**Kick-off: jet-styled stunt drone with lights**

Our shops want a flying toy for the gift season that looks like a twin-finned fighter jet on the shelf and performs like a stunt drone. It should take off straight up, hover, turn on the spot and roll right over. Children will fly it in living rooms and calm gardens, among hair and carpet fluff. Plan for 50,000 a year.

What it must do:

- Fit, ready to fly, in a carton of 380 x 250 x 110 mm inside.
- Weigh no more than 90 g in flight.
- Lift at least 1.4 times its weight in level flight on a fresh pack.
- Fly for 0.11 hours on a charge, at an average of 15 W.
- Use our existing 2.4 GHz remote and USB charger. The charger takes single-cell 3.7 V packs with a BT2.0 plug, outside the aircraft.
- Stand on landing wheels, with every other turning part at least 20 mm above the floor.
- Survive a level landing at 10 g.
- Meet a wall with its body. In plan view, no propeller may reach the outline.
- Carry lights that let the pilot read its heading from below at dusk.
- Meet EN IEC 62115: the battery compartment opens only with a tool, and its fastener stays with the cover.

We are a moulder of small toys. Our tools open in a straight line, with one side core at most. The assembly line works by hand with screwdrivers and glue guns. Nobody there can shim or adjust a mechanism, so anything that needs a setting must find it by itself.

The aircraft with its pack should leave the factory for €12, without remote and charger. That is tight for something that flies, so spend money only where it lifts or steers.

## Design

Mass comes first. I aim for 85 g, which leaves 5 g under the limit. A landing at 10 g then puts 8.3 N into the wheels, and each heavy part pulls on its mounting with ten times its weight: 1.2 N for a 12 g battery, 1.1 N for a wing drive, 2.2 N for two drives in the tail.

**Where the rotors go**

Four rotors at the corners are the usual answer. With propellers of 73 mm in openings of 79 mm, two rear openings side by side need about 160 mm before there is any structure, and their centres fall where the fins should stand. Three rotors suit a jet better, one in each wing and one in the tail, but a single tail rotor must tilt to turn the aircraft. That means a servo and a hinge to pay for, at the end that gets knocked. I put two propellers on one tail axis instead, turning in opposite senses. The difference between their torques gives yaw, the difference between the wings gives roll, and wing against tail gives pitch. Nothing tilts.

The wing rotors stand 108 mm apart and the tail axis 104 mm behind them. The three stations share the load equally when the balance point lies 104 / 3 = 35 mm behind the wing rotors. The battery is the one heavy part I can move, so it goes as far aft as the tail opening allows, with its middle at 39 mm. I estimate the balance point at 35 mm.

**A motor that lies down**

Brushless motors would each need a three-phase controller. At €12 I take brushed coreless motors, 8.5 x 20 mm, each switched by one transistor. I estimate 43 g of thrust from a propeller at 14,900 rpm and 3.2 mN m. The motor gives 0.75 mN m per ampere above 0.15 A, so direct drive would take 3.2 / 0.75 + 0.15 = 4.4 A, or 17.7 A for four. That is too much for a small cell. A reduction of 30 to 13 brings it to 2.2 A: 0.75 x 2.05 x 2.31 x 0.9 = 3.2 mN m.

Upright motors with spur gears would do that too, but two of them end to end are 40 mm long and the tail hubs are only 33.6 mm apart. So each motor lies in its arm and turns the rotor through bevel gears. The pod is then a flat drum 17 mm across, and all four drives share their cover, gears, shaft and bushes.

Bevel gears normally need shimming, which the line can't do. Here the motor's face lies on a moulded stop and its shaft bottoms in the pinion's closed nose, which sets the pinion. The wheel runs between the flanges of two bronze bushes with 0.22 mm of float, so three mouldings can each be 0.07 mm out before they clamp it; the first shots are to be measured for that. Deep teeth, thinned by 0.17 mm, stay in mesh over that float. The pinion is acetal and the wheel nylon, both moulded. The shaft is 1.5 mm stainless wire, thinned at one end and knurled. Propellers are polypropylene (PP), which bends before it breaks, and pull off by hand.

A guard ring runs round each propeller's tips, in the gap between them and the foam. It is moulded in one with the gear cover, on three spokes that pass under the blades. A ring on the foam would be lighter, but the tail beam couldn't be lowered past the lowest one; on its cover, that ring comes out with the beam. The four rings with their spokes weigh 6.4 g. Each ring overhangs the end of its cover's motor arm by up to 1 mm, with a gap between them, so the cover's tool spends its one side core there.

**A skin that weighs almost nothing**

A moulded shell of 0.8 mm would need some 400 cm² of skin: 400 x 0.08 x 0.9 = 29 g before ribs. I estimate the same shape in bead foam of 35 g/l at about 6 g. The shell would take the aircraft past 90 g, so it is foam, painted gold.

The nose reaches 164 mm ahead of the wing rotors, and a gram halfway along it moves the balance point by about 1.4 mm. I want it hollow, but a core for that room can only leave backwards, through the rest of the fuselage. So the nose is a separate moulding with one side core, and the airframe spends its own side core on the jet pipe. Pockets lighten the underside. Canopy and nozzle are thin formed polystyrene sheet.

Foam can't hold screws or motors. A PP frame carries everything heavy: two rails 11.4 mm deep, crossed by the wing arms. Glue holds poorly on PP, so the frame is screwed to four small ABS anchors glued to the foam, and it can come out again. A 1.1 N landing load acts 43 mm from the rail; 47 N mm gives about 5 MPa in the open arm, without help from its cover. The tail beam is a separate H-section with a motor cradle on each face. Its 2.2 N acts 42.6 mm behind the rear screw: 94 N mm, about 4 MPa.

**Standing, and the battery**

The lower tail hub sets the leg length; it ends 27.7 mm above the floor. The legs are 1 mm stainless spring wire with one coil each, bent on a wire former. A main leg carries 35% of the landing, 2.9 N, at 5.9 mm from its strut: 17 N mm over a section modulus of 0.098 mm³ is about 175 MPa, low for spring steel. ABS plates spread the main legs' load into the foam. The nose leg stands in a chin pod, which two screws hold from inside the belly cover.

The pack holds 3.7 x 0.5 = 1.85 Wh and lies in a deep-walled door. A tongue holds the front of the door and an M1.6 screw the rear. The screw's 1.1 mm neck sits in a 1.25 mm hole that its thread can't slip back through, so it stays in the door; it runs in a brass insert that is moulded into the frame. The battery socket hangs on a pigtail and comes out with the pack.

Only 29 mm remain between the wing openings, so the flight board is long and narrow, 73.5 x 20.8 mm. Motor and light leads plug in on top. Wing motor leads cross the rails in notches, and tail leads run along the beam. Each wing has six blue LEDs on a strip under its leading edge and tip, so the pilot sees the swept outline from below.

**Building and mending it**

The drives are built into frame and beam from the propeller's side: bush, motor, spindle, cover, three screws. Beam and board follow, then the foam comes down over the frame. Canopy, nozzle, fins, leg plates and lights are glued on; belly cover, legs, propellers and battery door finish it. One size of tapping screw serves all 28 places. Changing a motor means taking off door and belly cover and lowering the frame, because its plug sits on the board. That is a bench job, and brushed motors do wear.

**Against the memo**

- Carton: met, 338 x 226 mm and 93 mm to the fin tips, in 380 x 250 x 110 mm.
- Mass: 85 g by estimate; to be weighed.
- Lift: a wing rotor carries 33% of the weight, so 43 / 0.332 = 130 g, or 1.5 times the weight. Not shown: that is only 9% over the 1.4, on an estimated thrust. It is to be tested with the guard rings on: if they cost more than 8% of it, the need is missed, and propellers or mass must change. I expect only 1.2 to 1.3 at half charge, so late stunts will be softer.
- Hover, turn and roll: the means are there, but how fast they turn the aircraft is to be worked out, then flown.
- Flight time: 0.11 h at 15 W takes 1.65 of a nominal 1.85 Wh. Whether the pack gives that at 4.1 A before it cuts off is to be measured; if not, it must be larger.
- Remote and charger: the charger is met by the single cell with its BT2.0 plug; the 2.4 GHz radio is to be tested with the remote. Four motors at full thrust, with lights and logic, take 9.0 A, all of the plug's continuous rating. It bears 15 A in bursts, and the flight controller holds each motor to 2.2 A, so a child who keeps full thrust on draws no more than 4 x 2.2 + 0.2 = 9.0 A. That leaves nothing in hand: how warm the plug gets beside the pack is to be measured, at full thrust until the pack is flat.
- Floor clearance: met, 27.7 mm against 20.
- Landing at 10 g: arms, beam and legs have ample strength, since PP yields at about 30 MPa and spring wire at about 1,000; glue joints, the chin pod's screws, the battery door and the foam are to be drop-tested. A landing on one wheel may dent the foam.
- Propellers inside the outline: met in plan view, with at least 6 mm of foam beyond the openings. But the upper tail propeller turns about 20 mm above the deck and the lower one about 9 mm below it, where a table edge would reach bare tips, and so would a child's hand or face. The wing propellers' tips stand proud too, about 6 mm above the skin behind their openings. That is why all four have guard rings. The rings cover the tips from the side only: from above and below, fingers can still reach the blades. What a blade does to a finger there, and how hard a push the rings bear before they touch a blade, are to be tested before release.
- Hair and fluff: covers enclose the gears, but the motors need open air slots; to be tested.
- Lights at dusk: to be tested.
- Battery compartment: designed to the clause, with tool and captive screw; to be tested.
- Tooling and line: met on side cores, at most one a tool. One setting is missed: nothing stops the bevel wheel on its shaft, and the propeller's hub clears the cover by only 0.5 mm, so the shaft needs a shoulder. The force to press on wheels and pinions is to be worked out; if it takes a hand press, I must ask for one. Welding the chin pod and pressing in a hot insert would take more than screwdrivers and glue guns. So the pod is screwed on, with the same tapping screws as the rest, and the insert is moulded into the frame, at the price of a slower moulding cycle.
- Volume: nearly every piece is moulded, formed or bought, but cavities, cycle times and line hours for 50,000 a year are still to be worked out.
- €12: not costed; parts and labour must be priced before release. Brushed motors, shared drive parts and a single size of tapping screw serve it.

The tail worries me most. I estimate that it gives 0.7 mm per newton and rings near 41 Hz, which the flight controller must filter out. The true frequency is to be measured first, with both tail propellers and their guard rings on the beam.

design.py (build123d, millimetres) builds the pieces and their assembly, and ends with product, the parts list, where each made piece names the folder of its shop programs. Its other words: bodies: what moves as one, the first standing still; joins: how the copies of a body hold; joints: a tree, each at 0 in the pose drawn; holds_by: the pair that keeps a setting, or hand, or load; couples: gears, screws, belts and cables; rolls: how it runs on the floor; cables: drawn only; order: each copy with the way it comes from, and how far; show: about six seconds of the product at work; along: threaded on before the wire is fixed; yearly: how many are made in a year; spec: the ratings, loads, sizes and flows of such a product; drives: what moves each axis; balances: it walks, flies, swims or balances. Part 1 of 3:

FILE: design.py
"""LED jet stunt drone: a foam fighter with a rotor in each wing and a coaxial pair in the tail.

x runs aft from the wing rotor axes, +y is the right wing, z = 0 is the floor.
"""
import functools
import math

from build123d import *


# ---------------------------------------------------------------- axes
WING_ROTOR_Y = 54
TAIL_ROTOR_X = 104
DUCT_R = 39.6
DECK_Z, PIPE_Z = 47, 44.5  # middle of the rear deck and tailplane; axis of the nozzle
FRAME_TOP = 41.5  # the wing motors' axes lie in it
TAIL_Z = 50.7  # midway between the two tail motors
NOSE_AXLE_X, MAIN_AXLE_X, MAIN_WHEEL_Y, WHEEL_R = -39, 66.6, 44, 8.75
BLADE_ANGLES = {"left": 10, "right": -10, "upper": 158, "lower": 160}

# ---------------------------------------------------------------- mouldings in general
WALL, DRAFT, FOAM_DRAFT = 0.8, 0.7, 1.5
PLAY, TIGHT, LEAD_IN = 0.15, 0.08, 0.2
PINION_TIGHT, PLUG_TIGHT = 0.03, 0.04  # the motor shaft's knurl stands another 0.06 over its size
PROPELLER_TIGHT, GLUE_PLAY = 0.02, 0.06  # a propeller is pulled off by hand
SCREW_D, SCREW_L, SCREW_HEAD_D, SCREW_HEAD_H = 1.4, 4, 2.7, 1.16
PILOT_D, PILOT_DEPTH, PILOT_POINT, CLEAR_D, WELL_D, BOSS_R, SEAT_T = 1.1, 3.7, 0.8, 1.6, 3.1, 1.5, 1

# ---------------------------------------------------------------- skin
DECK_TOP, DECK_BOTTOM, DECK_HALF, HUMP_HALF = 51, 42.5, 46, 13
BELLY_Z, BELLY_FRONT, BELLY_REAR = 36, -72, 64
# x, half width, bottom, widest line, top, shoulder, top of the edge, 0 round .. 1 spread into the deck
FUSELAGE = [
    (-164, 0.5, 47, 47.5, 48, 48, 48, 0),
    (-162, 2.4, 45.2, 47.5, 50.1, 49, 49, 0),
    (-158, 4.4, 43.1, 47.8, 52.6, 50, 50, 0),
    (-150, 7, 41.6, 48.5, 55.9, 52, 51, 0),
    (-131, 11.2, 39.9, 50.4, 60.7, 55, 53, 0),
    (-115, 13.5, 38.9, 51.7, 63, 57, 54, 0),
    (-100, 15, 38.2, 52.5, 65.7, 58, 55, 0),
    (-85, 16.3, 37.7, 52.2, 67.8, 59, 55, 0),
    (-70, 18, 38, 48.5, 67.2, 59, 54, 0),
    (-50, 20, 40, DECK_Z, 66, 59, 53, 0),
    (-25, 23, DECK_BOTTOM, DECK_Z, 66, 58, 52, 0.2),
    (5, 36, DECK_BOTTOM, DECK_Z, 65.8, 57.5, DECK_TOP, 0.8),
    (34, DECK_HALF, DECK_BOTTOM, DECK_Z, 64.9, 56.8, DECK_TOP, 1),
    (64, DECK_HALF, DECK_BOTTOM, DECK_Z, 62.8, 55.8, DECK_TOP, 1),
    (110, DECK_HALF, DECK_BOTTOM, DECK_Z, 59, 54.5, DECK_TOP, 1),
    (146, DECK_HALF, DECK_BOTTOM, DECK_Z, 54, 52.5, DECK_TOP, 1),
    (160, DECK_HALF, 43.3, DECK_Z, 51, 50.7, 50.5, 1),
    (176, DECK_HALF, 45, DECK_Z, 49.3, 49.2, 49.1, 1),
]
# x, y of the middle, half width, bottom, widest line, top
INTAKE_LIP = [(-102, 16.2, 0.6, 51.6, 52.3, 53), (-100.5, 15.3, 3.4, 50.2, 52.4, 54.6), (-95, 14, 7.5, 49.6, 52.5, 57.2), (-85, 14, 10.8, 49.4, 52.2, 59.2),
              (-76, 15, 11.8, 47.6, 50.2, 58.2), (-69, 16, 11.5, 45.8, 48.4, 55.5), (-62, 16, 9, 45.5, 47.7, 52)]
ROOT_FAIRING = [(-66, 19, 0.6, 52.5, 53, 53.6), (-62, 18, 2.6, 53, 54.6, 57.2), (-54, 17, 3.2, 54, 56, 59.2), (-44, 16.5, 3.2, 54, 56.4, 59.7), (-35, 16.5, 2.8, 54, 56, 58.9), (-28, 16.5, 1, 54, 55.2, 56.3)]
SPINE = [(-86, 0, 7, 60, 62, 71.7), (-70, 0, 6, 60, 62, 69.8), (-55, 0, 4.8, 60, 62, 67.8), (-52.5, 0, 4, 60, 62, 66.9), (-51, 0, 2.5, 60, 62, 64.5)]
# x, half width and height of the top, half width and height of the bottom
TRUNK = [(-99, 17.5, 52, 16.5, 50.8), (BELLY_FRONT, 23, 49.5, 15, BELLY_Z), (-50, 18.6, 48, 18.3, BELLY_Z), (20, 18.5, 45.5, 18.3, BELLY_Z), (80, 18.5, 45, 18.3, BELLY_Z)]
DIHEDRAL, INCIDENCE, WING_Z = 5, 1.5, 44.1
WING_UNDER = 1.5  # flat underside, below the chord line
# y, leading edge, trailing edge, height over the chord line
WING = [(15, -76, 60, 11.8), (30, -69, 58, 9.4), (54, -57.5, 54.7, 6.8), (80, -45, 51, 4.9), (105, -33, 47.3, 3.4), (110.5, -29, 45.3, 3.1), (113.3, -22, 39, 2.9)]
TAILPLANE, TAILPLANE_T = [(104, 43), (130, 91), (160.5, 91), (168, 43)], 3.2
TAIL_END, BOOM_CORNER_X, BOOM_Y = 174, 168, 15
PIPE_R, PIPE_START, PIPE_END, SPIGOT_L = 13.5, 135, 153.5, 4
PIPE_HOLLOW_R, PIPE_HOLLOW_X = 8.2, 147.3
NOSE_SEAM_X, NOSE_SEAM_Z = -73, 49.4  # the nose is a piece of its own, so that it can be hollow; its seam leans back above and below this height
NOSE_SPIGOT_L = 3
# x, half width, bottom, widest line, top of the hollow in the nose
NOSE_ROOM = [(-152, 2.6, 45.3, 48.4, 51.4), (-145, 4.5, 44.4, 49.1, 53.2), (-130, 7.7, 43.1, 50.4, 54.2), (-115, 10, 42.1, 51.4, 54.45), (-100, 11.7, 41.5, 52, 54.65),
             (-86, 14, 41.1, 52, 54.8), (-71, 15, 40.6, 52, 55)]
# x, then half width and height of the floor, corner, shoulder and crown of the hollow's mouth
NOSE_MOUTH = [(-87, (12.2, 47.9), (14.2, 51.6), (12.8, 53.1), (5, 54.9)), (-79.2, (12.8, 43.6), (16.6, NOSE_SEAM_Z), (13.6, 53.2), (5.1, 55.1)),
              (-78.5, (12.85, 43.2), (16.8, NOSE_SEAM_Z), (13.7, 53.2), (5.15, 61.6)), (-70.5, (13.4, 38.8), (18.7, NOSE_SEAM_Z), (14, 53.3), (5.4, 61.9))]
# lightening pockets in the underside: outline before the ducts' walls are left standing, height of the ceiling at its inner and outer edge
POCKETS = [([(-51.3, 18.8), (-20, 18.8), (-35, 46), (-40, 53), (-46, 53), (-51.3, 42)], 54.1, 51.9),
           ([(-58, 20), (-50, 20), (-50, 41), (-51.8, 41), (-58, 28)], 53, 51.4),
           ([(18, 18.6), (78, 18.6), (78, 31.3), (60.7, 31.3), (60.7, 42.6), (35, 42.6)], 50.8, 46.8),
           ([(136, 17.2), (161, 17.2), (161, 42.6), (136, 42.6), (136, 38.5), (120, 38.5)], 47.4, 47.4)]
FOAM_WALL = 3.2
PANEL_LINES, PANEL_LINE_W, PANEL_LINE_DEPTH = [(-32, 59), (28, 53)], 0.9, 0.35  # across the fuselage: x, lowest height
DECK_PANEL_LINE = [(50.4, 44), (52.4, 36), (55, 25)]
WING_PANEL_LINE = [(-62, 27), (-24, 101), (39.5, 101), (50, 48)]
TAILPLANE_PANEL_LINES = [[(148, 47.5), (148, 66), (161, 66)], [(113.5, 47.5), (133.5, 84.5), (140, 84.5)]]
CANOPY_Z, CANOPY_T, CANOPY_HOOP_X, CANOPY_HOOP_W, CANOPY_HOOP_H = 58, 0.25, -115, 2, 0.35
# x, half width, top, fullness
CANOPY = [(-132, 1.6, 60, 2.4), (-129, 3.9, 61.8, 2.4), (-122, 6.2, 66.3, 2.3), (-114, 7.5, 70.9, 2.3), (-104, 8, 73, 2.5), (-92, 7.7, 72.5, 2.8), (-82.5, 7, 71.4, 3)]
NOZZLE_L, NOZZLE_KNEE, NOZZLE_KNEE_R, NOZZLE_END_R, NOZZLE_T, NOZZLE_PETALS = 14.5, 12, 10, 8.6, 0.3, 24
NOZZLE_LIP, NOZZLE_RECESS, SEAM_W, SEAM_DEPTH = 1.2, 2, 0.7, 0.3
FIN_Y, FIN_T = 42.5, 3.2
FIN = [(86, 0), (86.5, 4.5), (122.5, 42), (143.3, 42), (146, 0)]  # x, height over the deck
CLIP_X, CLIP_L, CLIP_H, CLIP_WALL, CLIP_PEG_D, CLIP_PEG_L = (97.5, 132), 7, 2.4, 0.75, 1.6, 2.8

# ---------------------------------------------------------------- one drive: z along the rotor, x toward its motor, origin where their axes cross
POD_R, POD_H, ARM_HALF, ARM_CORNER, COVER_L = 8.5, 5.15, 5.85, 2.2, 38.5
POD_CROWN, COVER_CORNER, CRADLE_CORNER, STEM_R, STEM_BORE, STEM_TOP = 0.05, 1.9, 4, 2.45, 2.6, 11.5
EAR_Y, EAR_R, EAR_DEPTH, ARM_SCREW_X = 10, 1.55, 4.5, 34
COVER_SCREWS = [(0, -EAR_Y), (0, EAR_Y), (ARM_SCREW_X, 0)]
DOWEL_X, DOWEL_D, DOWEL_L = -9.2, 1.2, 1.4
GUARD_R, GUARD_Z = 37.9, (9.6, 16.8)  # the ring's inside and its height, which covers the tips of tractor and pusher alike
SPOKE_HALF, SPOKE = 0.7, [(8, 0.3), (38.6, 7.8), (38.6, 11), (8, 4.2)]  # radius and height of its corners, from the pod's wall to the ring
VENTS, VENT_Y, VENT_W = [(13, 1.6), (15.5, 1.6), (18, 1.6), (22.4, 4.4), (30.3, 1.6), (33, 1.6), (35.7, 1.6)], 4.2, 1.2  # x, length
MOTOR_D, MOTOR_L, MOTOR_SHAFT_D, MOTOR_SHAFT_L, MOTOR_NOSE_D, MOTOR_FACE_X = 8.5, 20, 1, 5, 3, 8.4
SADDLES_X, STOP_NOTCH_R, STOP_PLAY = (11, 25.5), 3, (0.05, 0.15)  # the can's face lies on the drafted front stop, and its play is behind it
AIR_INLET, AIR_SLOT = (12.5, 24, 2), (12.5, 24, 2.8)  # the downwash enters over the motor, passes 0.8 wide down each side and leaves under it: from, to, half width
MODULE, PINION_TEETH, WHEEL_TEETH, PRESSURE_ANGLE = 0.4, 13, 30, 20
ADDENDUM, DEDENDUM = 1.05, 1.45  # in modules: deep teeth, which stay in mesh wherever thrust pushes the wheel
SHIFT, BACKLASH = {PINION_TEETH: 0.15, WHEEL_TEETH: -0.15}, {PINION_TEETH: 0, WHEEL_TEETH: 0.17}
TEETH_FROM, TEETH_TO, PINION_END, GEAR_HUB_R = 4.3, 6, 7.5, 1.6
PINION_TIP, PINION_NOSE_R = 2.6, 1.3  # the motor shaft bottoms in the pinion's closed nose, which sets the mesh and runs clear of the bush's boss
WHEEL_FOOT, WHEEL_WEB, FOOT_FLOAT, BACK_FLOAT = -0.1, 2.9, 0.08, 0.14  # the wheel's own faces run between the bushes' flanges
SHAFT_D, SHAFT_L, SHAFT_FOOT, SHAFT_END_D = 1.5, 20, -3, 1.3  # the end is thinner, so that its knurl passes the bush
BUSH_D, BUSH_L, BUSH_FLANGE_D, BUSH_FLANGE_T, BUSH_PLAY = 3, 2.5, 4, 0.4, 0.04
HUB_Z, HUB_R, HUB_H, HUB_BORE_DEPTH, BLADES = 12, 2.5, 6.2, 5, 3
BLADE_EDGE_Z, PUSHER_EDGE_Z, BLADE_T, BLADE_EDGE_T = 3.6, 5.4, 0.9, 0.5
BLADE = [(1.2, 2.8, 30), (6, 7.6, 28), (11.5, 11.5, 22), (20, 10.3, 18.5), (30, 7.4, 16), (35, 5.4, 15), (36.4, 3, 14.5)]  # radius, chord, angle
ROOM_H = POD_H - WALL
WHEEL_BACK = ROOM_H - BUSH_FLANGE_T - BACK_FLOAT
BEAM_WEB, BEAM_HALF, BEAM_POD_R = 0.9, ARM_HALF + 0.1, 8.55
TAIL_MOTOR_OFFSET = ROOM_H + BEAM_WEB / 2
RATIO = WHEEL_TEETH / PINION_TEETH
DRIVES = {
    "left": Plane((0, -WING_ROTOR_Y, FRAME_TOP), x_dir=(0, 1, 0), z_dir=(0, 0, 1)),
    "right": Plane((0, WING_ROTOR_Y, FRAME_TOP), x_dir=(0, -1, 0), z_dir=(0, 0, 1)),
    "upper": Plane((TAIL_ROTOR_X, 0, TAIL_Z + TAIL_MOTOR_OFFSET), x_dir=(-1, 0, 0), z_dir=(0, 0, 1)),
    "lower": Plane((TAIL_ROTOR_X, 0, TAIL_Z - TAIL_MOTOR_OFFSET), x_dir=(-1, 0, 0), z_dir=(0, 0, -1)),
}

# ---------------------------------------------------------------- frame, bay and electrics
CRADLE_EXTRA = 0.05  # the frame's arms carry the covers, so their wall is thicker
FRAME_BOTTOM = FRAME_TOP - POD_H - CRADLE_EXTRA
FRAME_FRONT, FRAME_REAR, FRAME_HALF, BOX_HALF, BOX_FLARE, RAIL_T = -26.6, 61, 10.7, 14.55, (6.5, 17.5), 0.9
RAIL_TOP, RAIL_RAMP = 47.7, (-18, -6)  # the rails are 11 deep from the arms to the tail beam, and fall to the arms' height in front
LEAD_NOTCH_HALF, LEAD_NOTCH_Z = 1.8, 43  # the wing motors' leads cross the rails here
POST_X, POST_R, BRIDGE_X, BRIDGE_W, ROOF_X = 61.4, 2.4, 40, 1.4, (32.8, 46)  # the tail beam is screwed down on the rear wall and on a roof over the battery
BEAM_ROOT, BEAM_TAPER, BEAM_RIB_H, BEAM_RIB_X = 37.6, (42, 56.5), 1.5, 2
BEAM_SEAT = TAIL_Z - TAIL_MOTOR_OFFSET
BOSS_Y, BOARD_SCREWS_X, ARM_BOSS_Y = 8.5, (-24.5, 34.5), 12
# x, half width at the rails' top; the bay is open to the hollow in the nose
BAY = [(-77, 11.1), (-50, 14.7), (-18, 14.7), (-7, 11), (6.4, 11), (17.4, 14.7), (FRAME_REAR + PLAY, 14.7)]
# x, then the ceiling's height at each of these half widths
BAY_ROOF_Y = (15.2, 11, 7, 3)
BAY_ROOF = [(-78, 52, 56.2, 61, 63.7), (-66, 52, 56.1, 60.6, 63.1), (-50, 54.6, 56.8, 60.3, 62.1), (-32, 54.4, 57.1, 59.9, 62), (0, 55.3, 57.4, 60.6, 62.3),
            (28, 53.3, 56, 59.4, 61.4), (44, 52.9, 55.6, 58.6, 60.7), (62, 52.5, 54.8, 57.6, 59.4)]
LEAD_SLOT_X, LEAD_SLOT_W, LEAD_SLOT_TOP = -55.5, 2.4, 44
COCKPIT = [(-125, 3), (-114, 5.7), (-102, 6.2), (-85, 5.4)]  # the opening under the canopy
ANCHOR_L, ANCHOR_H, ANCHOR_T, ANCHOR_REACH, ANCHOR_BOSS_H, LUG_R = 18, 5, 1.15, 2.6, 4.7, 1.75  # reach: from its screw to its glued face
FRONT_LUG, REAR_LUG, LUG_CLEAR = (-28.3, 12.1, FRAME_TOP), (52, 12, RAIL_TOP), 1.3  # the rear lugs hang clear of the pack
ANCHORS = [(x, side * y, z) for x, y, z in (FRONT_LUG, REAR_LUG) for side in (-1, 1)]
BOARD_Z, BOARD_T, BOARD_FRONT, BOARD_REAR, BOARD_HALF, BOARD_CORNER, BOARD_NOTCH_Y = RAIL_TOP, 0.6, -37, 36.5, 10.4, 1.5, 8.8
BOARD_TOP = BOARD_Z + BOARD_T
BATTERY_L, BATTERY_W, BATTERY_T, BATTERY_X, BATTERY_Z = 37, 25, 7.5, 20.9, 35.6
BATTERY_TOP, BATTERY_MIDDLE = BATTERY_Z + BATTERY_T, BATTERY_X + BATTERY_L / 2
BATTERY_PAD, PAD_PINCH = (10, 24, 2), 0.15  # squeezed by a third, it presses the pack against the roof and gives as the pack swells
BAROMETER_AT, BAROMETER_PAD = (-6.8, 7.2), (5, 5, 3)
AERIAL_AT, AERIAL_HOLE = (-35.3, -7.5), 0.7
# Sockets to Molex PicoBlade 53047 and to the BT2.0 flight connector: length, width, height, pitch, plug's stand-out
SMALL_SOCKET, BATTERY_SOCKET = (4.25, 3.2, 4.2, 1.25, 1.3), (5.9, 4.5, 6, 2, 6)
SOCKET_ROW, SOCKET_HOLE = -0.45, 0.5  # the PicoBlade's pins stand off its middle
# x, y, turn; all on top of the board. The lower motor's leads are too short for the upper one's socket
SOCKETS = {"left": (0, -4, 0), "right": (0, 4, 0), "upper": (13, 0, 90), "lower": (29.5, 0, 90), "left lights": (-21.2, -3.2, -90), "right lights": (-21.2, 3.2, 90)}
# The battery's socket hangs on a 30 mm pigtail, so that it comes out of the hatch with the pack; in flight it lies across the door
CONNECTOR_X, PIGTAIL_BEND, PIGTAIL_HOLE = 10.2, 4.5, 1.3
PIGTAIL_PADS = [(CONNECTOR_X + 2 * PIGTAIL_BEND, y) for y in (5, 8)]  # plus, minus
SWITCH_X, SWITCH_BODY, SWITCH_LEVER, SWITCH_TRAVEL, SWITCH_PITCH, SWITCH_HOLE = -15, (8.5, 3.7, 3.5), (2, 1.5, 8), 2, 2.5, 0.9
STRIP = [(-62.3, 29), (-26, 104.5), (4, 104.5)]  # middle line, in the wing's plane
STRIP_W, STRIP_T, STRIP_SINK, STRIP_HOLE, STRIP_HOLES_AT = 4.4, 0.4, 0.2, 0.7, (2, 4)
LEDS_AT, LED_SIZE = (12.5, 32, 54, 77, 92.5, 110), (3.5, 2.8, 1.9)  # along the strip; PLCC-2 case

# ---------------------------------------------------------------- belly and landing gear
BELLY_BOTTOM, BELLY_HALF, BELLY_NOSE_HALF, BELLY_CORNER, BELLY_EDGE = 33.5, 16.6, 14.6, 4, 0.6
BELLY_FLOOR = BELLY_BOTTOM + WALL
DOOR_X, DOOR_GAP, TONGUE_W, TONGUE_L, TONGUE_T = 4, 0.2, 18.8, 3.5, 1.2
TRAY_TOP, TRAY_REAR_TOP, TRAY_STOP_Y, PAD_RIB_H = 40.5, 38.5, 8.5, 1  # the door is a tray for the pack, whose walls stand inside the rails
# The door's screw is M1.6 and runs in a brass insert. Its neck lies in a hole under the thread's size, so that it stays in the door
DOOR_SCREW_D, DOOR_SCREW_PITCH, DOOR_SCREW_L, DOOR_SCREW_HEAD, NECK_D, NECK_L, NECK_HOLE, DOOR_WELL_D = 1.6, 0.35, 4, (3.2, 1.3), 1.1, 1.5, 1.25, 3.6
INSERT_D, INSERT_L, INSERT_PIN_D = 2.6, 3, 1.2  # its knurl stands over this size; the boss is moulded round it, on a pin through its thread
HOOK_Z, HOOK_L, HOOK_HALF, HOOK_T = 41, 3.5, 3.5, 1  # the belly cover hooks over the nose's floor
BELLY_RIB_Y, BELLY_RIB_L = 12.4, 16  # two ribs bridge the notches in the rim
BELLY_VENTS_X, BELLY_VENT = (-31.5, -28.5, -4.5), (1.6, 12)  # air for the board and the cell
DISH, DISH_TOP = (15, 11), 37.7  # finger recess round the switch
BELLY_SCREWS = [(x, side * y) for x, y in ((BOARD_SCREWS_X[0], BOSS_Y), (0, ARM_BOSS_Y)) for side in (-1, 1)]
BLISTER_X, BLISTER_R, BLISTER_H = -54, 8, 9
CHIN_BOTTOM, CHIN_HALF, CHIN_FRONT, CHIN_REAR, CHIN_RAKE, CHIN_SCREWS_X = 26.5, 4.6, -51, -38.5, 5, (BLISTER_X, -37.5)
CHIN_POCKETS = [(-47.5, -39.2, 2.55, 1.2, 27.35), (-39.9, -37.9, 3.7, 0, 28.6), (-45.2, -39.5, 3.7, 0, 32.85)]  # front, rear, half width, y of its middle, floor
PLATE_X, PLATE, PLATE_WALL, TOWER = 72.5, (17, 8, 2.5), 1.1, (7.4, 3.2, 4)
WIRE_D, BEND_R, COIL_R, COIL_PITCH, LEG_KINK, HAIRPIN_L, SLOT_DEPTH = 1, 2, 2.4, 1.15, 30, 3, 5.5
NOSE_COIL_Z, MAIN_COIL_Z = 18.7, 27
TYRE_W, TYRE_IN_R, WHEEL_HUB_W, WHEEL_BORE = 3.6, 4.6, 4.2, 1.2
TYRE_STRETCH, RIM_RIDGE = 0.1, 0.3
CAP_D, CAP_L, CAP_DISC_D, CAP_DISC_T, CAP_BORE_DEPTH, WHEEL_FLOAT = 3, 4, 4.6, 1, 3, 0.3
COIL_SHIFT = COIL_PITCH * (1 + LEG_KINK / 360)
WHEEL_OFFSET = BEND_R + WHEEL_HUB_W / 2  # from the leg to the middle of its wheel
NOSE_LEG_Y, MAIN_LEG_Y = -WHEEL_OFFSET + COIL_SHIFT, MAIN_WHEEL_Y - WHEEL_OFFSET - COIL_SHIFT
NOSE_SLOT_X, MAIN_SLOT_X = NOSE_AXLE_X - COIL_R - BEND_R, MAIN_AXLE_X + COIL_R + BEND_R
PLATE_BOTTOM = DECK_BOTTOM - PLATE[2]

ON_FLOOR, HANGING = (Align.CENTER, Align.CENTER, Align.MIN), (Align.CENTER, Align.CENTER, Align.MAX)
SLOPE, FOAM_SLOPE = math.tan(math.radians(DRAFT)), math.tan(math.radians(FOAM_DRAFT))


# ---------------------------------------------------------------- lofting
def smooth(rows, count):
    """Rows at even steps on curves through the given ones that never overshoot them."""
    steps = [math.hypot(b[0] - a[0], max(abs(v - u) for u, v in zip(a[1:], b[1:]))) for a, b in zip(rows, rows[1:])]
    rates = [[(v - u) / h for u, v in zip(a, b)] for a, b, h in zip(rows, rows[1:], steps)]
    slopes = [rates[0], *([2 * p * q / (p + q) if p * q > 0 else 0 for p, q in zip(a, b)] for a, b in zip(rates, rates[1:])), rates[-1]]
    out = []
    for i in range(count):
        s, k = i * sum(steps) / (count - 1), 0
        while k < len(steps) - 1 and s > steps[k]:
            s, k = s - steps[k], k + 1
        t, h = s / steps[k], steps[k]
        out.append([(1 + 2 * t) * (1 - t) ** 2 * a + t * (1 - t) ** 2 * h * p + t * t * (3 - 2 * t) * b + t * t * (t - 1) * h * q
                    for a, b, p, q in zip(rows[k], rows[k + 1], slopes[k], slopes[k + 1])])
    return out


def arch(x, poles, y=0):
    """A smooth curve across x, symmetric about y, from its half's control points (y, z), crown first."""
    points = [(x, y - a, z) for a, z in poles[:0:-1]] + [(x, y + a, z) for a, z in poles]
    return Edge.make_bspline(points, [0] * 3 + list(range(len(points) - 2)) + [len(points) - 3] * 3, 3)


def dome(half, base, crown, count=5, full=2, lean=0.04):
    """Control points of a quarter oval; full: 2 an ellipse, 3 squarer; lean: draft at its foot."""
    turns = [math.pi / 2 * k / (count - 1) for k in range(count)]
    rises = [math.cos(t) ** (2 / full) for t in turns[:-1]] + [0]
    return [(half * math.sin(t) ** (2 / full) * (1 - lean * r), base + (crown - base) * (1 if k < 2 else r)) for k, (t, r) in enumerate(zip(turns, rises))]


def fuselage_section(x, half, bottom, mid, top, shoulder, edge, spread):
    hump = min(HUMP_HALF, half / 2.2)
    deck = [(0, top), (0.4 * hump, top), (0.75 * hump, (top + shoulder) / 2 + 0.1 * (top - shoulder)), (1.1 * hump, shoulder), (0.55 * half, 0.6 * edge + 0.4 * shoulder),
            (0.78 * half, edge), (0.86 * half, edge), (0.92 * half, edge), (0.96 * half, edge), (half - 0.4, edge), (half - 0.12, (edge + mid) / 2), (half, mid)]
    floor = [(0, bottom), (0.4 * half, bottom), (0.75 * half, bottom), (0.93 * half, bottom), (half - 0.5, bottom), (half - 0.12, (bottom + mid) / 2), (half, mid)]
    blend = lambda a, b: [(p[0] + spread * (q[0] - p[0]), p[1] + spread * (q[1] - p[1])) for p, q in zip(a, b)]
    return Face(Wire([arch(x, blend(dome(half, mid, top, len(deck), lean=0.2), deck)), arch(x, blend(dome(half, mid, bottom, len(floor), lean=0.25), floor))]))


def oval_section(x, y, half, bottom, mid, top):
    return Face(Wire([arch(x, dome(half, mid, top), y), arch(x, dome(half, mid, bottom), y)]))


def wing_section(y, front, back, high):
    chord, low = back - front, -WING_UNDER
    crest = front + 0.22 * chord
    curves = [[(front, 0), (front + 0.1, 0.5 * high), (front + 0.09 * chord, high), (crest, high)],
              [(crest, high), (crest + 0.25 * chord, high), (back - 0.25 * chord, 0.45 * high + 0.8), (back - 1.5, -low)],
              [(back - 1.5, -low), (back + 0.5, -low), (back + 0.5, low), (back - 1.5, low)],
              [(back - 1.5, low), (front + 2.5, low)],
              [(front + 2.5, low), (front + 0.1, low), (front, 0)]]
    return Face(Wire([Edge.make_bezier(*[(x, y, z) for x, z in curve]) for curve in curves]))


def across(x, points):
    """A flat face across x through points (y, z)."""
    return Face(Wire.make_polygon([(x, y, z) for y, z in points]))


def wing_plane(side):
    """The chord plane of the right (1) or left (-1) wing."""
    fall, rise = math.tan(math.radians(INCIDENCE)), math.tan(math.radians(DIHEDRAL))
    return Plane((0, 0, WING_Z), x_dir=(1, 0, -fall), z_dir=(fall, -side * rise, 1))


def canopy_section(x, half, top, full, grow=0, base=CANOPY_Z):
    half += grow
    return Face(Wire([arch(x, dome(half, base, top + 1.15 * grow, 6, full, 0.05)), Edge.make_line((x, half, base), (x, -half, base))]))


# ---------------------------------------------------------------- features that many mouldings share
def both_sides(half):
    """An outline symmetric about the x axis, from its points on the +y side, front to rear."""
    return [(x, -y) for x, y in half] + list(half[::-1])


def both_sides_up(half):
    """A section symmetric about the upright, from its points on the +y side, bottom to top."""
    return list(half) + [(-y, z) for y, z in half[::-1]]


def pairs(xs, y):
    return [(x, side * y) for x in xs for side in (-1, 1)]


def post(x, y, r, z0, z1, slope=SLOPE):
    """A drafted boss or core pin of radius r at z1, thicker at z0."""
    return Solid.make_cone(r + abs(z1 - z0) * slope, r, abs(z1 - z0), Plane((x, y, z0), z_dir=(0, 0, z1 - z0)))


def block(outline, z0, z1, taper=DRAFT):
    """An outline at z0 drawn to z1, narrowing by the taper."""
    with BuildPart() as drawn:
        with BuildSketch(Plane.XY.offset(z0)):
            Polygon(*outline, align=None)
        extrude(amount=z1 - z0, taper=taper)
    return drawn.part


def oblong(x0, x1, half, y=0):
    return [(x0, y - half), (x1, y - half), (x1, y + half), (x0, y + half)]


def bore(x, y, d, z0, z1, lead=LEAD_IN, point=0):
    """A hole from its mouth at z0 to z1, with a lead-in; point: the length of its core pin's tapered end."""
    r, depth = d / 2, abs(z1 - z0)
    end = [(r, depth - point), (r - LEAD_IN, depth)] if point else [(r, depth)]
    with BuildPart() as hole:
        with BuildSketch(Plane.XZ):
            Polygon((0, 0), (r + LEAD_IN, 0), (r, lead), *end, (0, depth), align=None)
        revolve(axis=Axis.Z)
    return Plane((x, y, z0), z_dir=(0, 0, z1 - z0)) * hole.part


def pilot(x, y, z, way, depth=PILOT_DEPTH):
    """The hole for a tapping screw, from its mouth at z up (1) or down (-1)."""
    return bore(x, y, PILOT_D, z, z + way * depth, point=PILOT_POINT)


def strip_place(run):
    """The point and heading at a distance along the light strip's middle line."""
    for a, b in zip(STRIP, STRIP[1:]):
        length = math.dist(a, b)
        if run <= length:
            return a[0] + (b[0] - a[0]) * run / length, a[1] + (b[1] - a[1]) * run / length, math.degrees(math.atan2(b[1] - a[1], b[0] - a[0]))
        run -= length


def strip_outline(side, grow=0):
    """Corners of the light strip, seen from above, under the right (1) or left (-1) wing."""
    (_, _, first), (_, _, last), half = strip_place(0), strip_place(LEDS_AT[-1]), STRIP_W / 2 + grow
    mitres = [(first, half, -grow), ((first + last) / 2, half / math.cos(math.radians(first - last) / 2), 0), (last, half, grow)]
    edge = lambda way: [Vector(p) + Vector(along, way * out).rotate(Axis.Z, turn) for p, (turn, out, along) in zip(STRIP, mitres)]
    return [(p.X, side * p.Y) for p in edge(-1) + edge(1)[::-1]][::side]


# ---------------------------------------------------------------- foam airframe
def grooved(body, lines):
    """The body with shallow panel lines in its upper face, where the upright blades meet it."""
    return body - (lines - Pos(0, 0, -PANEL_LINE_DEPTH) * body)


def blade_along(points, z0, z1):
    with BuildPart() as blade:
        with BuildSketch(Plane.XY.offset(z0)):
            with BuildLine():
                FilletPolyline(*points, radius=2)
            trace(line_width=PANEL_LINE_W)
        extrude(amount=z1 - z0, dir=(0, 0, 1))
    return blade.part


def fuselage():
    with BuildPart() as body:
        loft([fuselage_section(*row) for row in smooth(FUSELAGE, 70)])
    with BuildPart() as lines:
        with Locations(*[(x, 0, z) for x, z in PANEL_LINES]):
            Box(PANEL_LINE_W, 2 * DECK_HALF, 20, align=ON_FLOOR)
        add([blade_along([(x, side * y) for x, y in DECK_PANEL_LINE], DECK_Z + 2, CANOPY_Z) for side in (-1, 1)])
    return grooved(body.part, lines.part)


def right_side():
    """Wing, intake lip, root fairing and tailplane."""
    with BuildPart() as wing:
        loft([wing_section(*row) for row in smooth(WING, 30)])
    with BuildPart() as lip:
        loft([oval_section(*row) for row in smooth(INTAKE_LIP, 20)])
    with BuildPart() as fairing:
        loft([oval_section(*row) for row in smooth(ROOT_FAIRING, 14)])
    with BuildPart() as tailplane:
        with BuildSketch(Plane.XY.offset(DECK_Z)) as plan:
            Polygon(*TAILPLANE[::-1], align=None)
            fillet(plan.vertices().group_by(Axis.Y)[-1], 4)
        extrude(amount=TAILPLANE_T / 2, both=True)
        fillet(tailplane.edges().filter_by(Plane.XY).filter_by(lambda e: e.center().Y > TAILPLANE[0][1] + 1), 1.3)
        add([blade_along(line, DECK_Z + TAILPLANE_T / 2 - PANEL_LINE_DEPTH, DECK_TOP) for line in TAILPLANE_PANEL_LINES], mode=Mode.SUBTRACT)
    return wing_plane(1) * grooved(wing.part, blade_along(WING_PANEL_LINE, 0, 15)), lip.part, fairing.part, tailplane.part


def duct(plane, x, y, reach=25):
    """A rotor duct on an upright axis, narrowest where it crosses the plane."""
    z = plane.origin.Z - (plane.z_dir.X * x + plane.z_dir.Y * y) / plane.z_dir.Z
    return Solid.make_loft([Wire.make_circle(DUCT_R + abs(h) * FOAM_SLOPE, Plane((x, y, z + h), plane.x_dir, plane.z_dir)) for h in (-reach, 0, reach)], ruled=True)


def nozzle_inside(z):
    """Radius inside the nozzle's seams, z behind its rim."""
    return PIPE_R - NOZZLE_T - SEAM_DEPTH - (PIPE_R - NOZZLE_KNEE_R) * z / NOZZLE_KNEE


def frame_outline(grow=0):
    return both_sides([(FRAME_FRONT - grow, FRAME_HALF + grow), (BOX_FLARE[0] - grow / 6, FRAME_HALF + grow), (BOX_FLARE[1] - grow / 6, BOX_HALF + grow), (FRAME_REAR + grow, BOX_HALF + grow)])


def bay(grow=0):
    """The rooms that open into the belly: the vault for frame, board and battery, and the slots for tail beam, arms and leads."""
    mouth, arm, waist = BELLY_Z - 1, ARM_HALF + CRADLE_EXTRA + PLAY, WING_ROTOR_Y - COVER_L + 0.5
    room = lambda x0, x1, half, top: block(oblong(x0 - grow, x1 + grow, half + grow), top + grow, mouth, -DRAFT)
    flare = grow + (RAIL_TOP - mouth) * SLOPE
    with BuildPart() as vault:
        loft([across(x, both_sides_up([(BAY_ROOF_Y[0], mouth - 1), *[(y, z + grow) for y, z in zip(BAY_ROOF_Y, heights)]])) for x, *heights in BAY_ROOF], ruled=True)
        add(block(both_sides([(x + math.copysign(flare, x), y + flare) for x, y in BAY]), mouth, mouth + 30), mode=Mode.INTERSECT)
        for x, y, z in ANCHORS[:2]:  # a ledge for each front anchor to stop on; the rear ones stop under the ceiling
            add(block(oblong(x - ANCHOR_L / 2, x + ANCHOR_L / 2, ANCHOR_T - grow, y + math.copysign(ANCHOR_REACH, y)), z + ANCHOR_H + 0.1 + grow, mouth + 30, -DRAFT), mode=Mode.SUBTRACT)
    return [vault.part, room(FRAME_REAR - 2, TAIL_ROTOR_X - COVER_L + 0.5, BEAM_HALF + PLAY, TAIL_Z + TAIL_MOTOR_OFFSET),
            room(-arm, arm, waist, FRAME_TOP), room(-2 * LEAD_NOTCH_HALF, 2 * LEAD_NOTCH_HALF, waist, LEAD_NOTCH_Z + 2),
            room(LEAD_SLOT_X - LEAD_SLOT_W / 2, LEAD_SLOT_X + LEAD_SLOT_W / 2, STRIP[0][1] - 2, LEAD_SLOT_TOP)]


def pockets(grow=0):
    rooms = []
    for outline, inner, outer in POCKETS:
        y0, y1, top = min(y for _, y in outline), max(y for _, y in outline), inner + 1
        with BuildPart() as pocket:
            with BuildSketch(Plane.XY.offset(top)):
                Polygon(*outline, align=None)
                if grow:
                    offset(amount=grow, kind=Kind.INTERSECTION)
            extrude(amount=BELLY_Z - top, taper=-DRAFT)
            add([post(x, y, DUCT_R + FOAM_WALL - grow, top + 1, BELLY_Z - 1) for x, y in ((0, WING_ROTOR_Y), (TAIL_ROTOR_X, 0))], mode=Mode.SUBTRACT)
            split(bisect_by=Plane((0, y0, inner + grow), z_dir=(0, inner - outer, y1 - y0)), keep=Keep.BOTTOM)
        rooms += [pocket.part, pocket.part.mirror(Plane.XZ)]
    return rooms


def behind_seam(x=NOSE_SEAM_X):
    with BuildPart() as rear:
        with BuildSketch(Plane.XZ):
            lean, far = x + 50 * FOAM_SLOPE, TAIL_END + 30
            Polygon((x, NOSE_SEAM_Z), (lean, NOSE_SEAM_Z - 50), (far, NOSE_SEAM_Z - 50), (far, NOSE_SEAM_Z + 50), (lean, NOSE_SEAM_Z + 50), align=None)
        extrude(amount=WING[-1][0] + 30, both=True)
    return rear.part


def nose_mouth():
    with BuildPart() as mouth:
        loft([across(x, both_sides_up(points)) for x, *points in NOSE_MOUTH], ruled=True)
    return mouth.part


def pipe_hollow():
    return Solid.make_cone(PIPE_HOLLOW_R, PIPE_HOLLOW_R + 50 * FOAM_SLOPE, 50, Plane((PIPE_HOLLOW_X, 0, PIPE_Z), z_dir=(1, 0, 0)))


def nose_room():
    with BuildPart() as room:
        loft([Face(Wire([arch(x, dome(half, mid, top, lean=0.1)), arch(x, dome(half, mid, bottom, 7, lean=0.33))])) for x, half, bottom, mid, top in smooth(NOSE_ROOM, 16)])
        add(nose_mouth())
    return room.part


def canopy_seat():
    rows = [(x + PLAY * (-1 if k == 0 else 1), half + PLAY) for k, (x, half, _, _) in enumerate(smooth(CANOPY, 20))]
    rise, middle = 16, (CANOPY[0][0] + CANOPY[-1][0]) / 2
    lean = lambda x: x + rise * FOAM_SLOPE * (x - middle) / (CANOPY[-1][0] - middle)
    with BuildPart() as seat:
        loft([Face(Wire.make_polygon([(x, -half, CANOPY_Z), (x, half, CANOPY_Z), (lean(x), half + rise * FOAM_SLOPE, CANOPY_Z + rise), (lean(x), -half - rise * FOAM_SLOPE, CANOPY_Z + rise)])) for x, half in rows])
        add(block(oblong(CANOPY_HOOP_X - CANOPY_HOOP_W / 2 - PLAY, CANOPY_HOOP_X + CANOPY_HOOP_W / 2 + PLAY, hoop_rows()[-1][1] + CANOPY_HOOP_H + PLAY), CANOPY_Z, CANOPY_Z + rise, -FOAM_DRAFT))
    return seat.part


@functools.cache
def skin():
    """Fuselage, wings and tailplane, in bead foam of 35 g/l."""
    with BuildPart() as airframe:
        add(fuselage())
        tail_notch = both_sides([(PIPE_END - 0.3, PIPE_R + 0.2), (TAIL_END, BOOM_Y), (BOOM_CORNER_X, DECK_HALF + 2), (TAIL_END + 15, DECK_HALF + 2)])
        add([block(tail_notch, DECK_Z, DECK_Z + way * 15, -FOAM_DRAFT) for way in (1, -1)], mode=Mode.SUBTRACT)
        loft([across(x, [(-low, z0), (low, z0), (high, z1), (-high, z1)]) for x, high, z1, low, z0 in TRUNK], ruled=True)
        loft([oval_section(*row) for row in smooth(SPINE, 20)])
        for body in right_side():
            add([body, body.mirror(Plane.XZ)])
        with BuildSketch(Plane.XY.offset(PIPE_Z)):  # jet pipe, with the nozzle's spigot
            Polygon((PIPE_START, 0), (PIPE_END + SPIGOT_L, 0), (PIPE_END + SPIGOT_L - 0.3, nozzle_inside(SPIGOT_L - 0.3) - 0.05), (PIPE_END, nozzle_inside(0) - 0.05),
                    (PIPE_END - 0.05, PIPE_R), (PIPE_START, PIPE_R + 0.6), align=None)
        revolve(axis=Axis((0, 0, PIPE_Z), (1, 0, 0)))
        add([duct(wing_plane(side), 0, side * WING_ROTOR_Y) for side in (1, -1)] + [duct(Plane.XY.offset(DECK_Z), TAIL_ROTOR_X, 0)], mode=Mode.SUBTRACT)
    return airframe.part


@functools.cache
def make_nose():
    with BuildPart() as nose:
        add(skin())
        add([behind_seam(), nose_room()], mode=Mode.SUBTRACT)
        add([canopy_seat(), block(both_sides(COCKPIT), CANOPY_Z + 1, NOSE_SEAM_Z, FOAM_DRAFT)], mode=Mode.SUBTRACT)
    return nose.part


@functools.cache
def make_airframe():
    with BuildPart() as airframe:
        add(skin())
        add(behind_seam() + (nose_mouth() & behind_seam(NOSE_SEAM_X - NOSE_SPIGOT_L)), mode=Mode.INTERSECT)  # a spigot on each side enters the nose's mouth
        add([*bay(), *pockets(), pipe_hollow()], mode=Mode.SUBTRACT)
        for side in (1, -1):  # seats of the light strips, leg plates and fin clips
            add(wing_plane(side) * block(strip_outline(side, PLAY), STRIP_SINK - WING_UNDER, -WING_UNDER - 0.3, -8), mode=Mode.SUBTRACT)
            add(block(oblong(MAIN_SLOT_X - TOWER[0] / 2, MAIN_SLOT_X + TOWER[0] / 2, TOWER[1] / 2, side * MAIN_LEG_Y), DECK_BOTTOM + TOWER[2], PLATE_BOTTOM, -FOAM_DRAFT), mode=Mode.SUBTRACT)
        add([post(x, y, CLIP_PEG_D / 2, DECK_TOP + 1, DECK_TOP - CLIP_PEG_L - 0.2) for x, y in pairs(CLIP_X, FIN_Y)], mode=Mode.SUBTRACT)
    return airframe.part


def make_anchor():
    """A plate that is glued flat on the bay's wall, with a boss for a screw of the frame."""
    with BuildPart() as anchor:
        add(block(oblong(-ANCHOR_L / 2, ANCHOR_L / 2, ANCHOR_T / 2, ANCHOR_REACH - ANCHOR_T / 2), 0, ANCHOR_H))
        with BuildSketch():
            Circle(BOSS_R)
            Rectangle(2 * BOSS_R, ANCHOR_REACH - ANCHOR_T / 2, align=(Align.CENTER, Align.MIN))
        extrude(amount=ANCHOR_BOSS_H, taper=DRAFT)
        add(pilot(0, 0, 0, 1), mode=Mode.SUBTRACT)
    return anchor.part


def make_fin():
    with BuildPart() as fin:
        with BuildSketch(Plane.XZ) as side:
            Polygon(*FIN[::-1], align=None)
            fillet(side.vertices().group_by(Axis.Y)[-1], 4.5)
            fillet(side.vertices().sort_by_distance((*FIN[1], 0))[0], 4)
        extrude(amount=FIN_T / 2, both=True)
        fillet(fin.edges().filter_by(Plane.XZ).filter_by(lambda e: e.center().Z > 0.1), 1.2)
        with Locations(*[(x, 0, 0) for x in CLIP_X]):
            Box(CLIP_L + PLAY, 2 * FIN_T, 2 * CLIP_WALL, mode=Mode.SUBTRACT)
    return fin.part


def make_fin_clip():
    with BuildPart() as clip:
        with BuildSketch(Plane.XZ):
            Trapezoid(CLIP_L, CLIP_H, 72, align=(Align.CENTER, Align.MIN))
        extrude(amount=FIN_T / 2 + CLIP_WALL, both=True)
        with Locations((0, 0, CLIP_WALL)):
            Box(CLIP_L, FIN_T, CLIP_H, align=ON_FLOOR, mode=Mode.SUBTRACT)
        add(post(0, 0, CLIP_PEG_D / 2 - 0.03, 0, -CLIP_PEG_L))
    return clip.part


def hoop_rows(inset=0):
    fine = smooth(CANOPY, 200)
    return [(x, *min(fine, key=lambda row: abs(row[0] - x))[1:]) for x in (CANOPY_HOOP_X - CANOPY_HOOP_W / 2 + inset, CANOPY_HOOP_X + CANOPY_HOOP_W / 2 - inset)]


def canopy_rows():
    """Stations of the canopy's inner face, which is open behind."""
    rows = smooth(CANOPY, 20)
    return [(rows[0][0] + 0.4, *rows[0][1:]), *rows[1:-1], (rows[-1][0] + 1, *rows[-1][1:])]


def make_canopy():
    with BuildPart() as canopy:
        loft([canopy_section(*row) for row in smooth(CANOPY, 20)])
        loft([canopy_section(*row, CANOPY_HOOP_H) for row in hoop_rows()])
        loft([canopy_section(*row, -CANOPY_T, CANOPY_Z - 0.1) for row in canopy_rows()], mode=Mode.SUBTRACT)
        loft([canopy_section(*row, CANOPY_HOOP_H - CANOPY_T, CANOPY_Z - 0.1) for row in hoop_rows(CANOPY_T)], mode=Mode.SUBTRACT)
    return canopy.part


def nozzle_form(inset, foot):
    """The nozzle as a solid, inset from its outer face and carried on below its rim by foot."""
    flare, end, mouth = (PIPE_R - NOZZLE_KNEE_R) / NOZZLE_KNEE, NOZZLE_L - inset, NOZZLE_END_R - NOZZLE_LIP + inset
    flank = lambda sunk, low: [(PIPE_R + low * flare - sunk, -low), (NOZZLE_KNEE_R - sunk, NOZZLE_KNEE), (NOZZLE_END_R - sunk, NOZZLE_L)]
    with BuildPart() as form:
        with BuildSketch(Plane.XZ):
            Polygon((0, -foot), *flank(inset, foot)[:2], (NOZZLE_END_R - inset / 2, end), (mouth, end), (mouth - 0.6, end - NOZZLE_RECESS), (0, end - NOZZLE_RECESS), align=None)
        revolve(axis=Axis.Z)
        floor, half = [*flank(inset + SEAM_DEPTH, foot + 1)[:2], (NOZZLE_END_R + 0.1 - inset, NOZZLE_L)], (SEAM_W - SEAM_DEPTH + inset) / 2
        groove = Solid.make_loft([Wire.make_polygon([(x, y, z) for x, y in both_sides([(r, half), (r + 1, half + 0.8)])]) for r, z in floor], ruled=True)  # between two petals
        with PolarLocations(0, NOZZLE_PETALS, 180 / NOZZLE_PETALS):
            add(groove, mode=Mode.SUBTRACT)
    return form.part


def make_nozzle():
    with BuildPart() as nozzle:
        add(nozzle_form(0, 0))
        add(nozzle_form(NOZZLE_T, 0.5), mode=Mode.SUBTRACT)
    return nozzle.part


# ---------------------------------------------------------------- drive housings
def pod(inset, corner, length, arm_corner=ARM_CORNER):
    """Half of a gear pod with its motor arm, standing on z = 0."""
    r, half, high = POD_R - inset, ARM_HALF - inset, POD_H - inset
    with BuildPart() as shape:
        with BuildSketch(Plane.XZ) as drum:
            Polygon((0, 0), (r, 0), (r - high * SLOPE, high), (0, high), align=None)
            fillet(drum.vertices().group_by(Axis.Y)[-1].sort_by(Axis.X)[-1], corner - inset)
        revolve(axis=Axis.Z)
        with BuildSketch(Plane.YZ) as arm:
            Trapezoid(2 * half, high - POD_CROWN, 90 - DRAFT, align=(Align.CENTER, Align.MIN))
            fillet(arm.vertices().group_by(Axis.Y)[-1], arm_corner - inset)
        extrude(amount=length)
    return shape.part


def motor_room(corner, length, arm_corner=ARM_CORNER):
    """The room in half a pod, with two saddles that grip the motor can and a stop at each of its ends."""
    stops = (MOTOR_FACE_X - WALL / 2 - STOP_PLAY[0], MOTOR_FACE_X + MOTOR_L + WALL / 2 + STOP_PLAY[1])
    with BuildPart() as ribs:
        for places, r in ((SADDLES_X, (MOTOR_D - TIGHT) / 2), (stops, STOP_NOTCH_R)):
            for x in places:
                add(block(oblong(x - WALL / 2, x + WALL / 2, ARM_HALF), 0, POD_H, -DRAFT))
                with Locations((x, 0, 0)):
                    Cylinder(r, 2 * WALL, rotation=(0, 90, 0), mode=Mode.SUBTRACT)
    return pod(WALL, corner, length, arm_corner) - ribs.part


def cradle_room(corner, length, arm_corner=ARM_CORNER):
    """The room on the frame's side of a drive, below z = 0, with the bush's boss and the arm's screw boss."""
    bush_top = WHEEL_FOOT - FOOT_FLOAT - BUSH_FLANGE_T
    with BuildPart() as room:
        add(motor_room(corner, length, arm_corner).mirror(Plane.XY))
        add([post(0, 0, BUSH_D / 2 + WALL, -POD_H, bush_top), post(ARM_SCREW_X, 0, BOSS_R, -POD_H, 0)], mode=Mode.SUBTRACT)
        add(bore(0, 0, BUSH_D - TIGHT, bush_top, -ROOM_H, lead=1))
    return room.part


def cradle_holes():
    return [*[pilot(x, y, 0, -1) for x, y in COVER_SCREWS], bore(DOWEL_X, 0, DOWEL_D + 0.05, 0, -DOWEL_L - 0.3), block(oblong(*AIR_SLOT), -2, -POD_H - 0.5, 0)]


def lugs(z0, z1):
    """The two screw ears and the dowel lug round a pod."""
    with BuildPart() as ears:
        with BuildSketch(Plane.XY.offset(z0)):
            SlotCenterToCenter(2 * EAR_Y, 2 * EAR_R, rotation=90)
        extrude(amount=z1 - z0, taper=DRAFT)
        with BuildSketch(Plane.XY.offset(z0)):
            SlotCenterPoint((DOWEL_X + 1, 0), (DOWEL_X, 0), 2 * BOSS_R)
        extrude(amount=z1 - z0, taper=DRAFT)
    return ears.part

def guard():
    """A ring round the propeller's tips, on three spokes that pass under its blades and beside the cover's screws."""
    low, high = GUARD_Z
    with BuildPart() as spoke:
        with BuildSketch(Plane.XZ):
            Polygon(*SPOKE, align=None)
        extrude(amount=2 * SPOKE_HALF, both=True)
        add(block(oblong(SPOKE[0][0], SPOKE[1][0], SPOKE_HALF), 0, high), mode=Mode.INTERSECT)
    with BuildPart() as ring:
        add(post(0, 0, GUARD_R + WALL, low, high))
        add(post(0, 0, GUARD_R, high, low), mode=Mode.SUBTRACT)
        with PolarLocations(0, 3, 60):
            add(spoke.part)
    return ring.part


@functools.cache
def make_gear_cover():
    with BuildPart() as cover:
        add(pod(0, COVER_CORNER, COVER_L + 1))
        add(block(oblong(COVER_L, COVER_L + 3, POD_R), 0, POD_H + 1, -DRAFT), mode=Mode.SUBTRACT)
        add([lugs(0, SEAT_T), post(0, 0, STEM_R - 0.05, POD_H - 0.5, STEM_TOP)])
        room = motor_room(COVER_CORNER, COVER_L) & block(oblong(-POD_R, COVER_L - WALL, POD_R), 0, POD_H)
        add(room - post(ARM_SCREW_X, 0, WELL_D / 2 + WALL, POD_H, 0), mode=Mode.SUBTRACT)
        add(bore(0, 0, BUSH_D - TIGHT, ROOM_H, ROOM_H + BUSH_L - BUSH_FLANGE_T + PLAY), mode=Mode.SUBTRACT)
        add([post(0, 0, STEM_BORE / 2, ROOM_H, STEM_TOP), post(ARM_SCREW_X, 0, WELL_D / 2, POD_H, SEAT_T)], mode=Mode.SUBTRACT)
        with Locations(*COVER_SCREWS):
            Hole(CLEAR_D / 2, SEAT_T + 0.1)
        with BuildSketch(Plane.XY.offset(ROOM_H - 1.5)):
            for x, length in VENTS:
                with Locations(*pairs([x], VENT_Y)):
                    SlotOverall(length, VENT_W)
            with Locations((sum(AIR_INLET[:2]) / 2, 0)):
                SlotOverall(AIR_INLET[1] - AIR_INLET[0], 2 * AIR_INLET[2])
        extrude(amount=POD_H, mode=Mode.SUBTRACT)
        add(post(DOWEL_X, 0, DOWEL_D / 2 - 0.07, 0, -DOWEL_L, 0.05))
        add(guard())
    return cover.part


def pillar(x, y, top):
    """A boss through the frame's whole height and on up to top, drafted both ways from the parting."""
    with BuildPart() as boss:
        with BuildSketch(Plane.XZ):
            Polygon((0, FRAME_BOTTOM), *[(BOSS_R - abs(z - FRAME_TOP) * SLOPE, z) for z in (FRAME_BOTTOM, FRAME_TOP, top)], (0, top), align=None)
        revolve(axis=Axis.Z)
    return Pos(x, y) * boss.part


def rails():
    """Side rails and end walls, thickest at the parting, with the notches for the wing motors' leads and for the tail beam."""
    with BuildPart() as ladder:
        for z in (FRAME_BOTTOM, RAIL_TOP):
            add(block(frame_outline(), FRAME_TOP, z))
            add(block(frame_outline(-RAIL_T), FRAME_TOP, z, -DRAFT), mode=Mode.SUBTRACT)
        with BuildSketch(Plane.XZ):
            Polygon((FRAME_FRONT - 1, FRAME_TOP), (RAIL_RAMP[0], FRAME_TOP), (RAIL_RAMP[1], RAIL_TOP), (FRAME_FRONT - 1, RAIL_TOP), align=None)
            Polygon(*both_sides_up([(LEAD_NOTCH_HALF - 0.6, LEAD_NOTCH_Z), (LEAD_NOTCH_HALF, LEAD_NOTCH_Z + 0.6), (LEAD_NOTCH_HALF + 0.5, RAIL_TOP)]), align=None)
        extrude(amount=BOX_HALF, both=True, mode=Mode.SUBTRACT)
        add(block(oblong(FRAME_REAR - 2 * RAIL_T, FRAME_REAR + RAIL_T, BEAM_HALF + 0.05), BEAM_SEAT, RAIL_TOP + 1, -DRAFT), mode=Mode.SUBTRACT)
    return ladder.part


def frame_lugs():
    """The four lugs that are screwed to the anchors: tabs on the front corners, cups inside the rails at the rear."""
    with BuildPart() as tabs:
        for x, y, z in ANCHORS[:2]:
            root = (FRAME_FRONT + RAIL_T, math.copysign(FRAME_HALF - RAIL_T / 2, y))
            with BuildSketch(Plane.XY.offset(z)):
                SlotCenterPoint(((x + root[0]) / 2, (y + root[1]) / 2), (x, y), 2 * LUG_R)
            extrude(amount=-SEAT_T)
        for x, y, z in ANCHORS[2:]:
            with BuildSketch(Plane.XY.offset(BATTERY_TOP + LUG_CLEAR)):
                with Locations((x, y)):
                    Circle(WELL_D / 2 + WALL)
                    Rectangle(WELL_D + 2 * WALL, BOX_HALF - RAIL_T / 2 - abs(y), align=(Align.CENTER, Align.MIN if y > 0 else Align.MAX))
            extrude(amount=z - BATTERY_TOP - LUG_CLEAR, taper=DRAFT)
            add(post(x, y, WELL_D / 2 - 0.08, BATTERY_TOP, z - SEAT_T), mode=Mode.SUBTRACT)
        with Locations(*ANCHORS):
            Hole(CLEAR_D / 2, SEAT_T + 0.1)
    return tabs.part


@functools.cache
def make_frame():
    """A ladder that carries board, battery and tail beam, crossed by the two wing arms."""
    wings, beam_web, inner = [DRIVES["left"], DRIVES["right"]], TAIL_Z - BEAM_WEB / 2, BOX_HALF - RAIL_T / 2
    board = pairs(BOARD_SCREWS_X, BOSS_Y)
    with BuildPart() as frame:
        add(rails())
        add([plane * half for plane in wings for half in (pod(-CRADLE_EXTRA, CRADLE_CORNER, WING_ROTOR_Y).mirror(Plane.XY), lugs(0, -EAR_DEPTH))])
        with BuildPart(mode=Mode.PRIVATE) as rooms:  # the rails run on through the arms, beside the belly cover's rear bosses
            add([plane * cradle_room(CRADLE_CORNER, WING_ROTOR_Y) for plane in wings])
            for side in (-1, 1):
                add(block(oblong(-ARM_HALF, ARM_HALF, RAIL_T / 2, side * (FRAME_HALF - RAIL_T / 2)), FRAME_TOP, FRAME_BOTTOM, -DRAFT), mode=Mode.SUBTRACT)
            add([post(x, y, BOSS_R, FRAME_BOTTOM, FRAME_BOTTOM + PILOT_DEPTH + WALL) for x, y in BELLY_SCREWS[2:]], mode=Mode.SUBTRACT)
        add(rooms.part, mode=Mode.SUBTRACT)
        add([pillar(x, y, BOARD_Z) for x, y in board[:2]])
        add([post(POST_X, 0, POST_R - (FRAME_TOP - FRAME_BOTTOM) * SLOPE, FRAME_TOP, FRAME_BOTTOM), post(POST_X, 0, BOSS_R, FRAME_TOP, beam_web)])
        add(block(oblong(*ROOF_X, inner), BATTERY_TOP, BATTERY_TOP + WALL))
        add(block(oblong(BRIDGE_X - BRIDGE_W / 2, BRIDGE_X + BRIDGE_W / 2, inner), BATTERY_TOP, RAIL_TOP))
        add([post(BRIDGE_X, 0, BOSS_R, BATTERY_TOP, beam_web)] + [post(x, y, BOSS_R, BATTERY_TOP, BOARD_Z) for x, y in board[2:]])
        add(frame_lugs())
        add([plane * hole for plane in wings for hole in cradle_holes()], mode=Mode.SUBTRACT)
        add([pilot(x, y, BOARD_Z, -1, SCREW_L - BOARD_T + 0.5) for x, y in board], mode=Mode.SUBTRACT)
        for places, mouth, way in ((BELLY_SCREWS, FRAME_BOTTOM, 1), ([(BRIDGE_X, 0), (POST_X, 0)], beam_web, -1)):
            add([pilot(x, y, mouth, way) for x, y in places], mode=Mode.SUBTRACT)
        for d, depth in ((INSERT_D - TIGHT, INSERT_L), (INSERT_PIN_D, INSERT_L + 0.7)):  # the insert's bed, and the end of the pin that held it in the mould
            add(Pos(POST_X, 0, FRAME_BOTTOM) * Solid.make_cylinder(d / 2, depth), mode=Mode.SUBTRACT)
    return frame.part


BEAM_L, BEAM_CORNER = TAIL_ROTOR_X - BEAM_ROOT, WALL + 0.4


@functools.cache
def make_tail_beam():
    """Two cradles back to back, in an H section."""
    screws, (low, high) = [TAIL_ROTOR_X - x for x in (BRIDGE_X, POST_X)], [TAIL_ROTOR_X - x for x in BEAM_TAPER]
    with BuildPart() as beam:
        add(post(0, 0, BEAM_POD_R, 0, TAIL_MOTOR_OFFSET))
        add([block(oblong(0, BEAM_L, BEAM_HALF), 0, TAIL_MOTOR_OFFSET), lugs(0, TAIL_MOTOR_OFFSET)])
        with Locations((0, 0, TAIL_MOTOR_OFFSET)):
            add(cradle_room(BEAM_CORNER, BEAM_L + 1, BEAM_CORNER), mode=Mode.SUBTRACT)
            add(cradle_holes(), mode=Mode.SUBTRACT)
        mirror(about=Plane.XY)
        with BuildSketch(Plane.XZ):  # the flanges run out toward the root, the lower ones onto the bridge
            for way, z in ((1, BEAM_WEB / 2 + BEAM_RIB_H), (-1, RAIL_TOP - TAIL_Z)):
                edge = way * (TAIL_MOTOR_OFFSET + 0.1)
                Polygon(*[(high, edge), (low, z), (BEAM_L + 0.1, z), (BEAM_L + 0.1, edge)][::way], align=None)
        extrude(amount=POD_R, both=True, mode=Mode.SUBTRACT)
        for x in [x + way * BEAM_RIB_X for x in screws for way in (-1, 1)]:  # ribs carry the screws' pull to the flanges
            add(block(oblong(x - WALL / 2, x + WALL / 2, BEAM_HALF - WALL / 2), 0, BEAM_WEB / 2 + BEAM_RIB_H))
        with Locations(*[(x, 0) for x in screws]):
            Hole(CLEAR_D / 2, BEAM_WEB)
    return beam.part


# ---------------------------------------------------------------- gears, shafts and propellers
def cone_angles(teeth, mate):
    """Pitch and tip cone of a straight bevel gear, in radians."""
    pitch = math.atan2(teeth, mate)
    return pitch, pitch + math.atan((ADDENDUM + SHIFT[teeth]) / (math.hypot(teeth, mate) / 2))
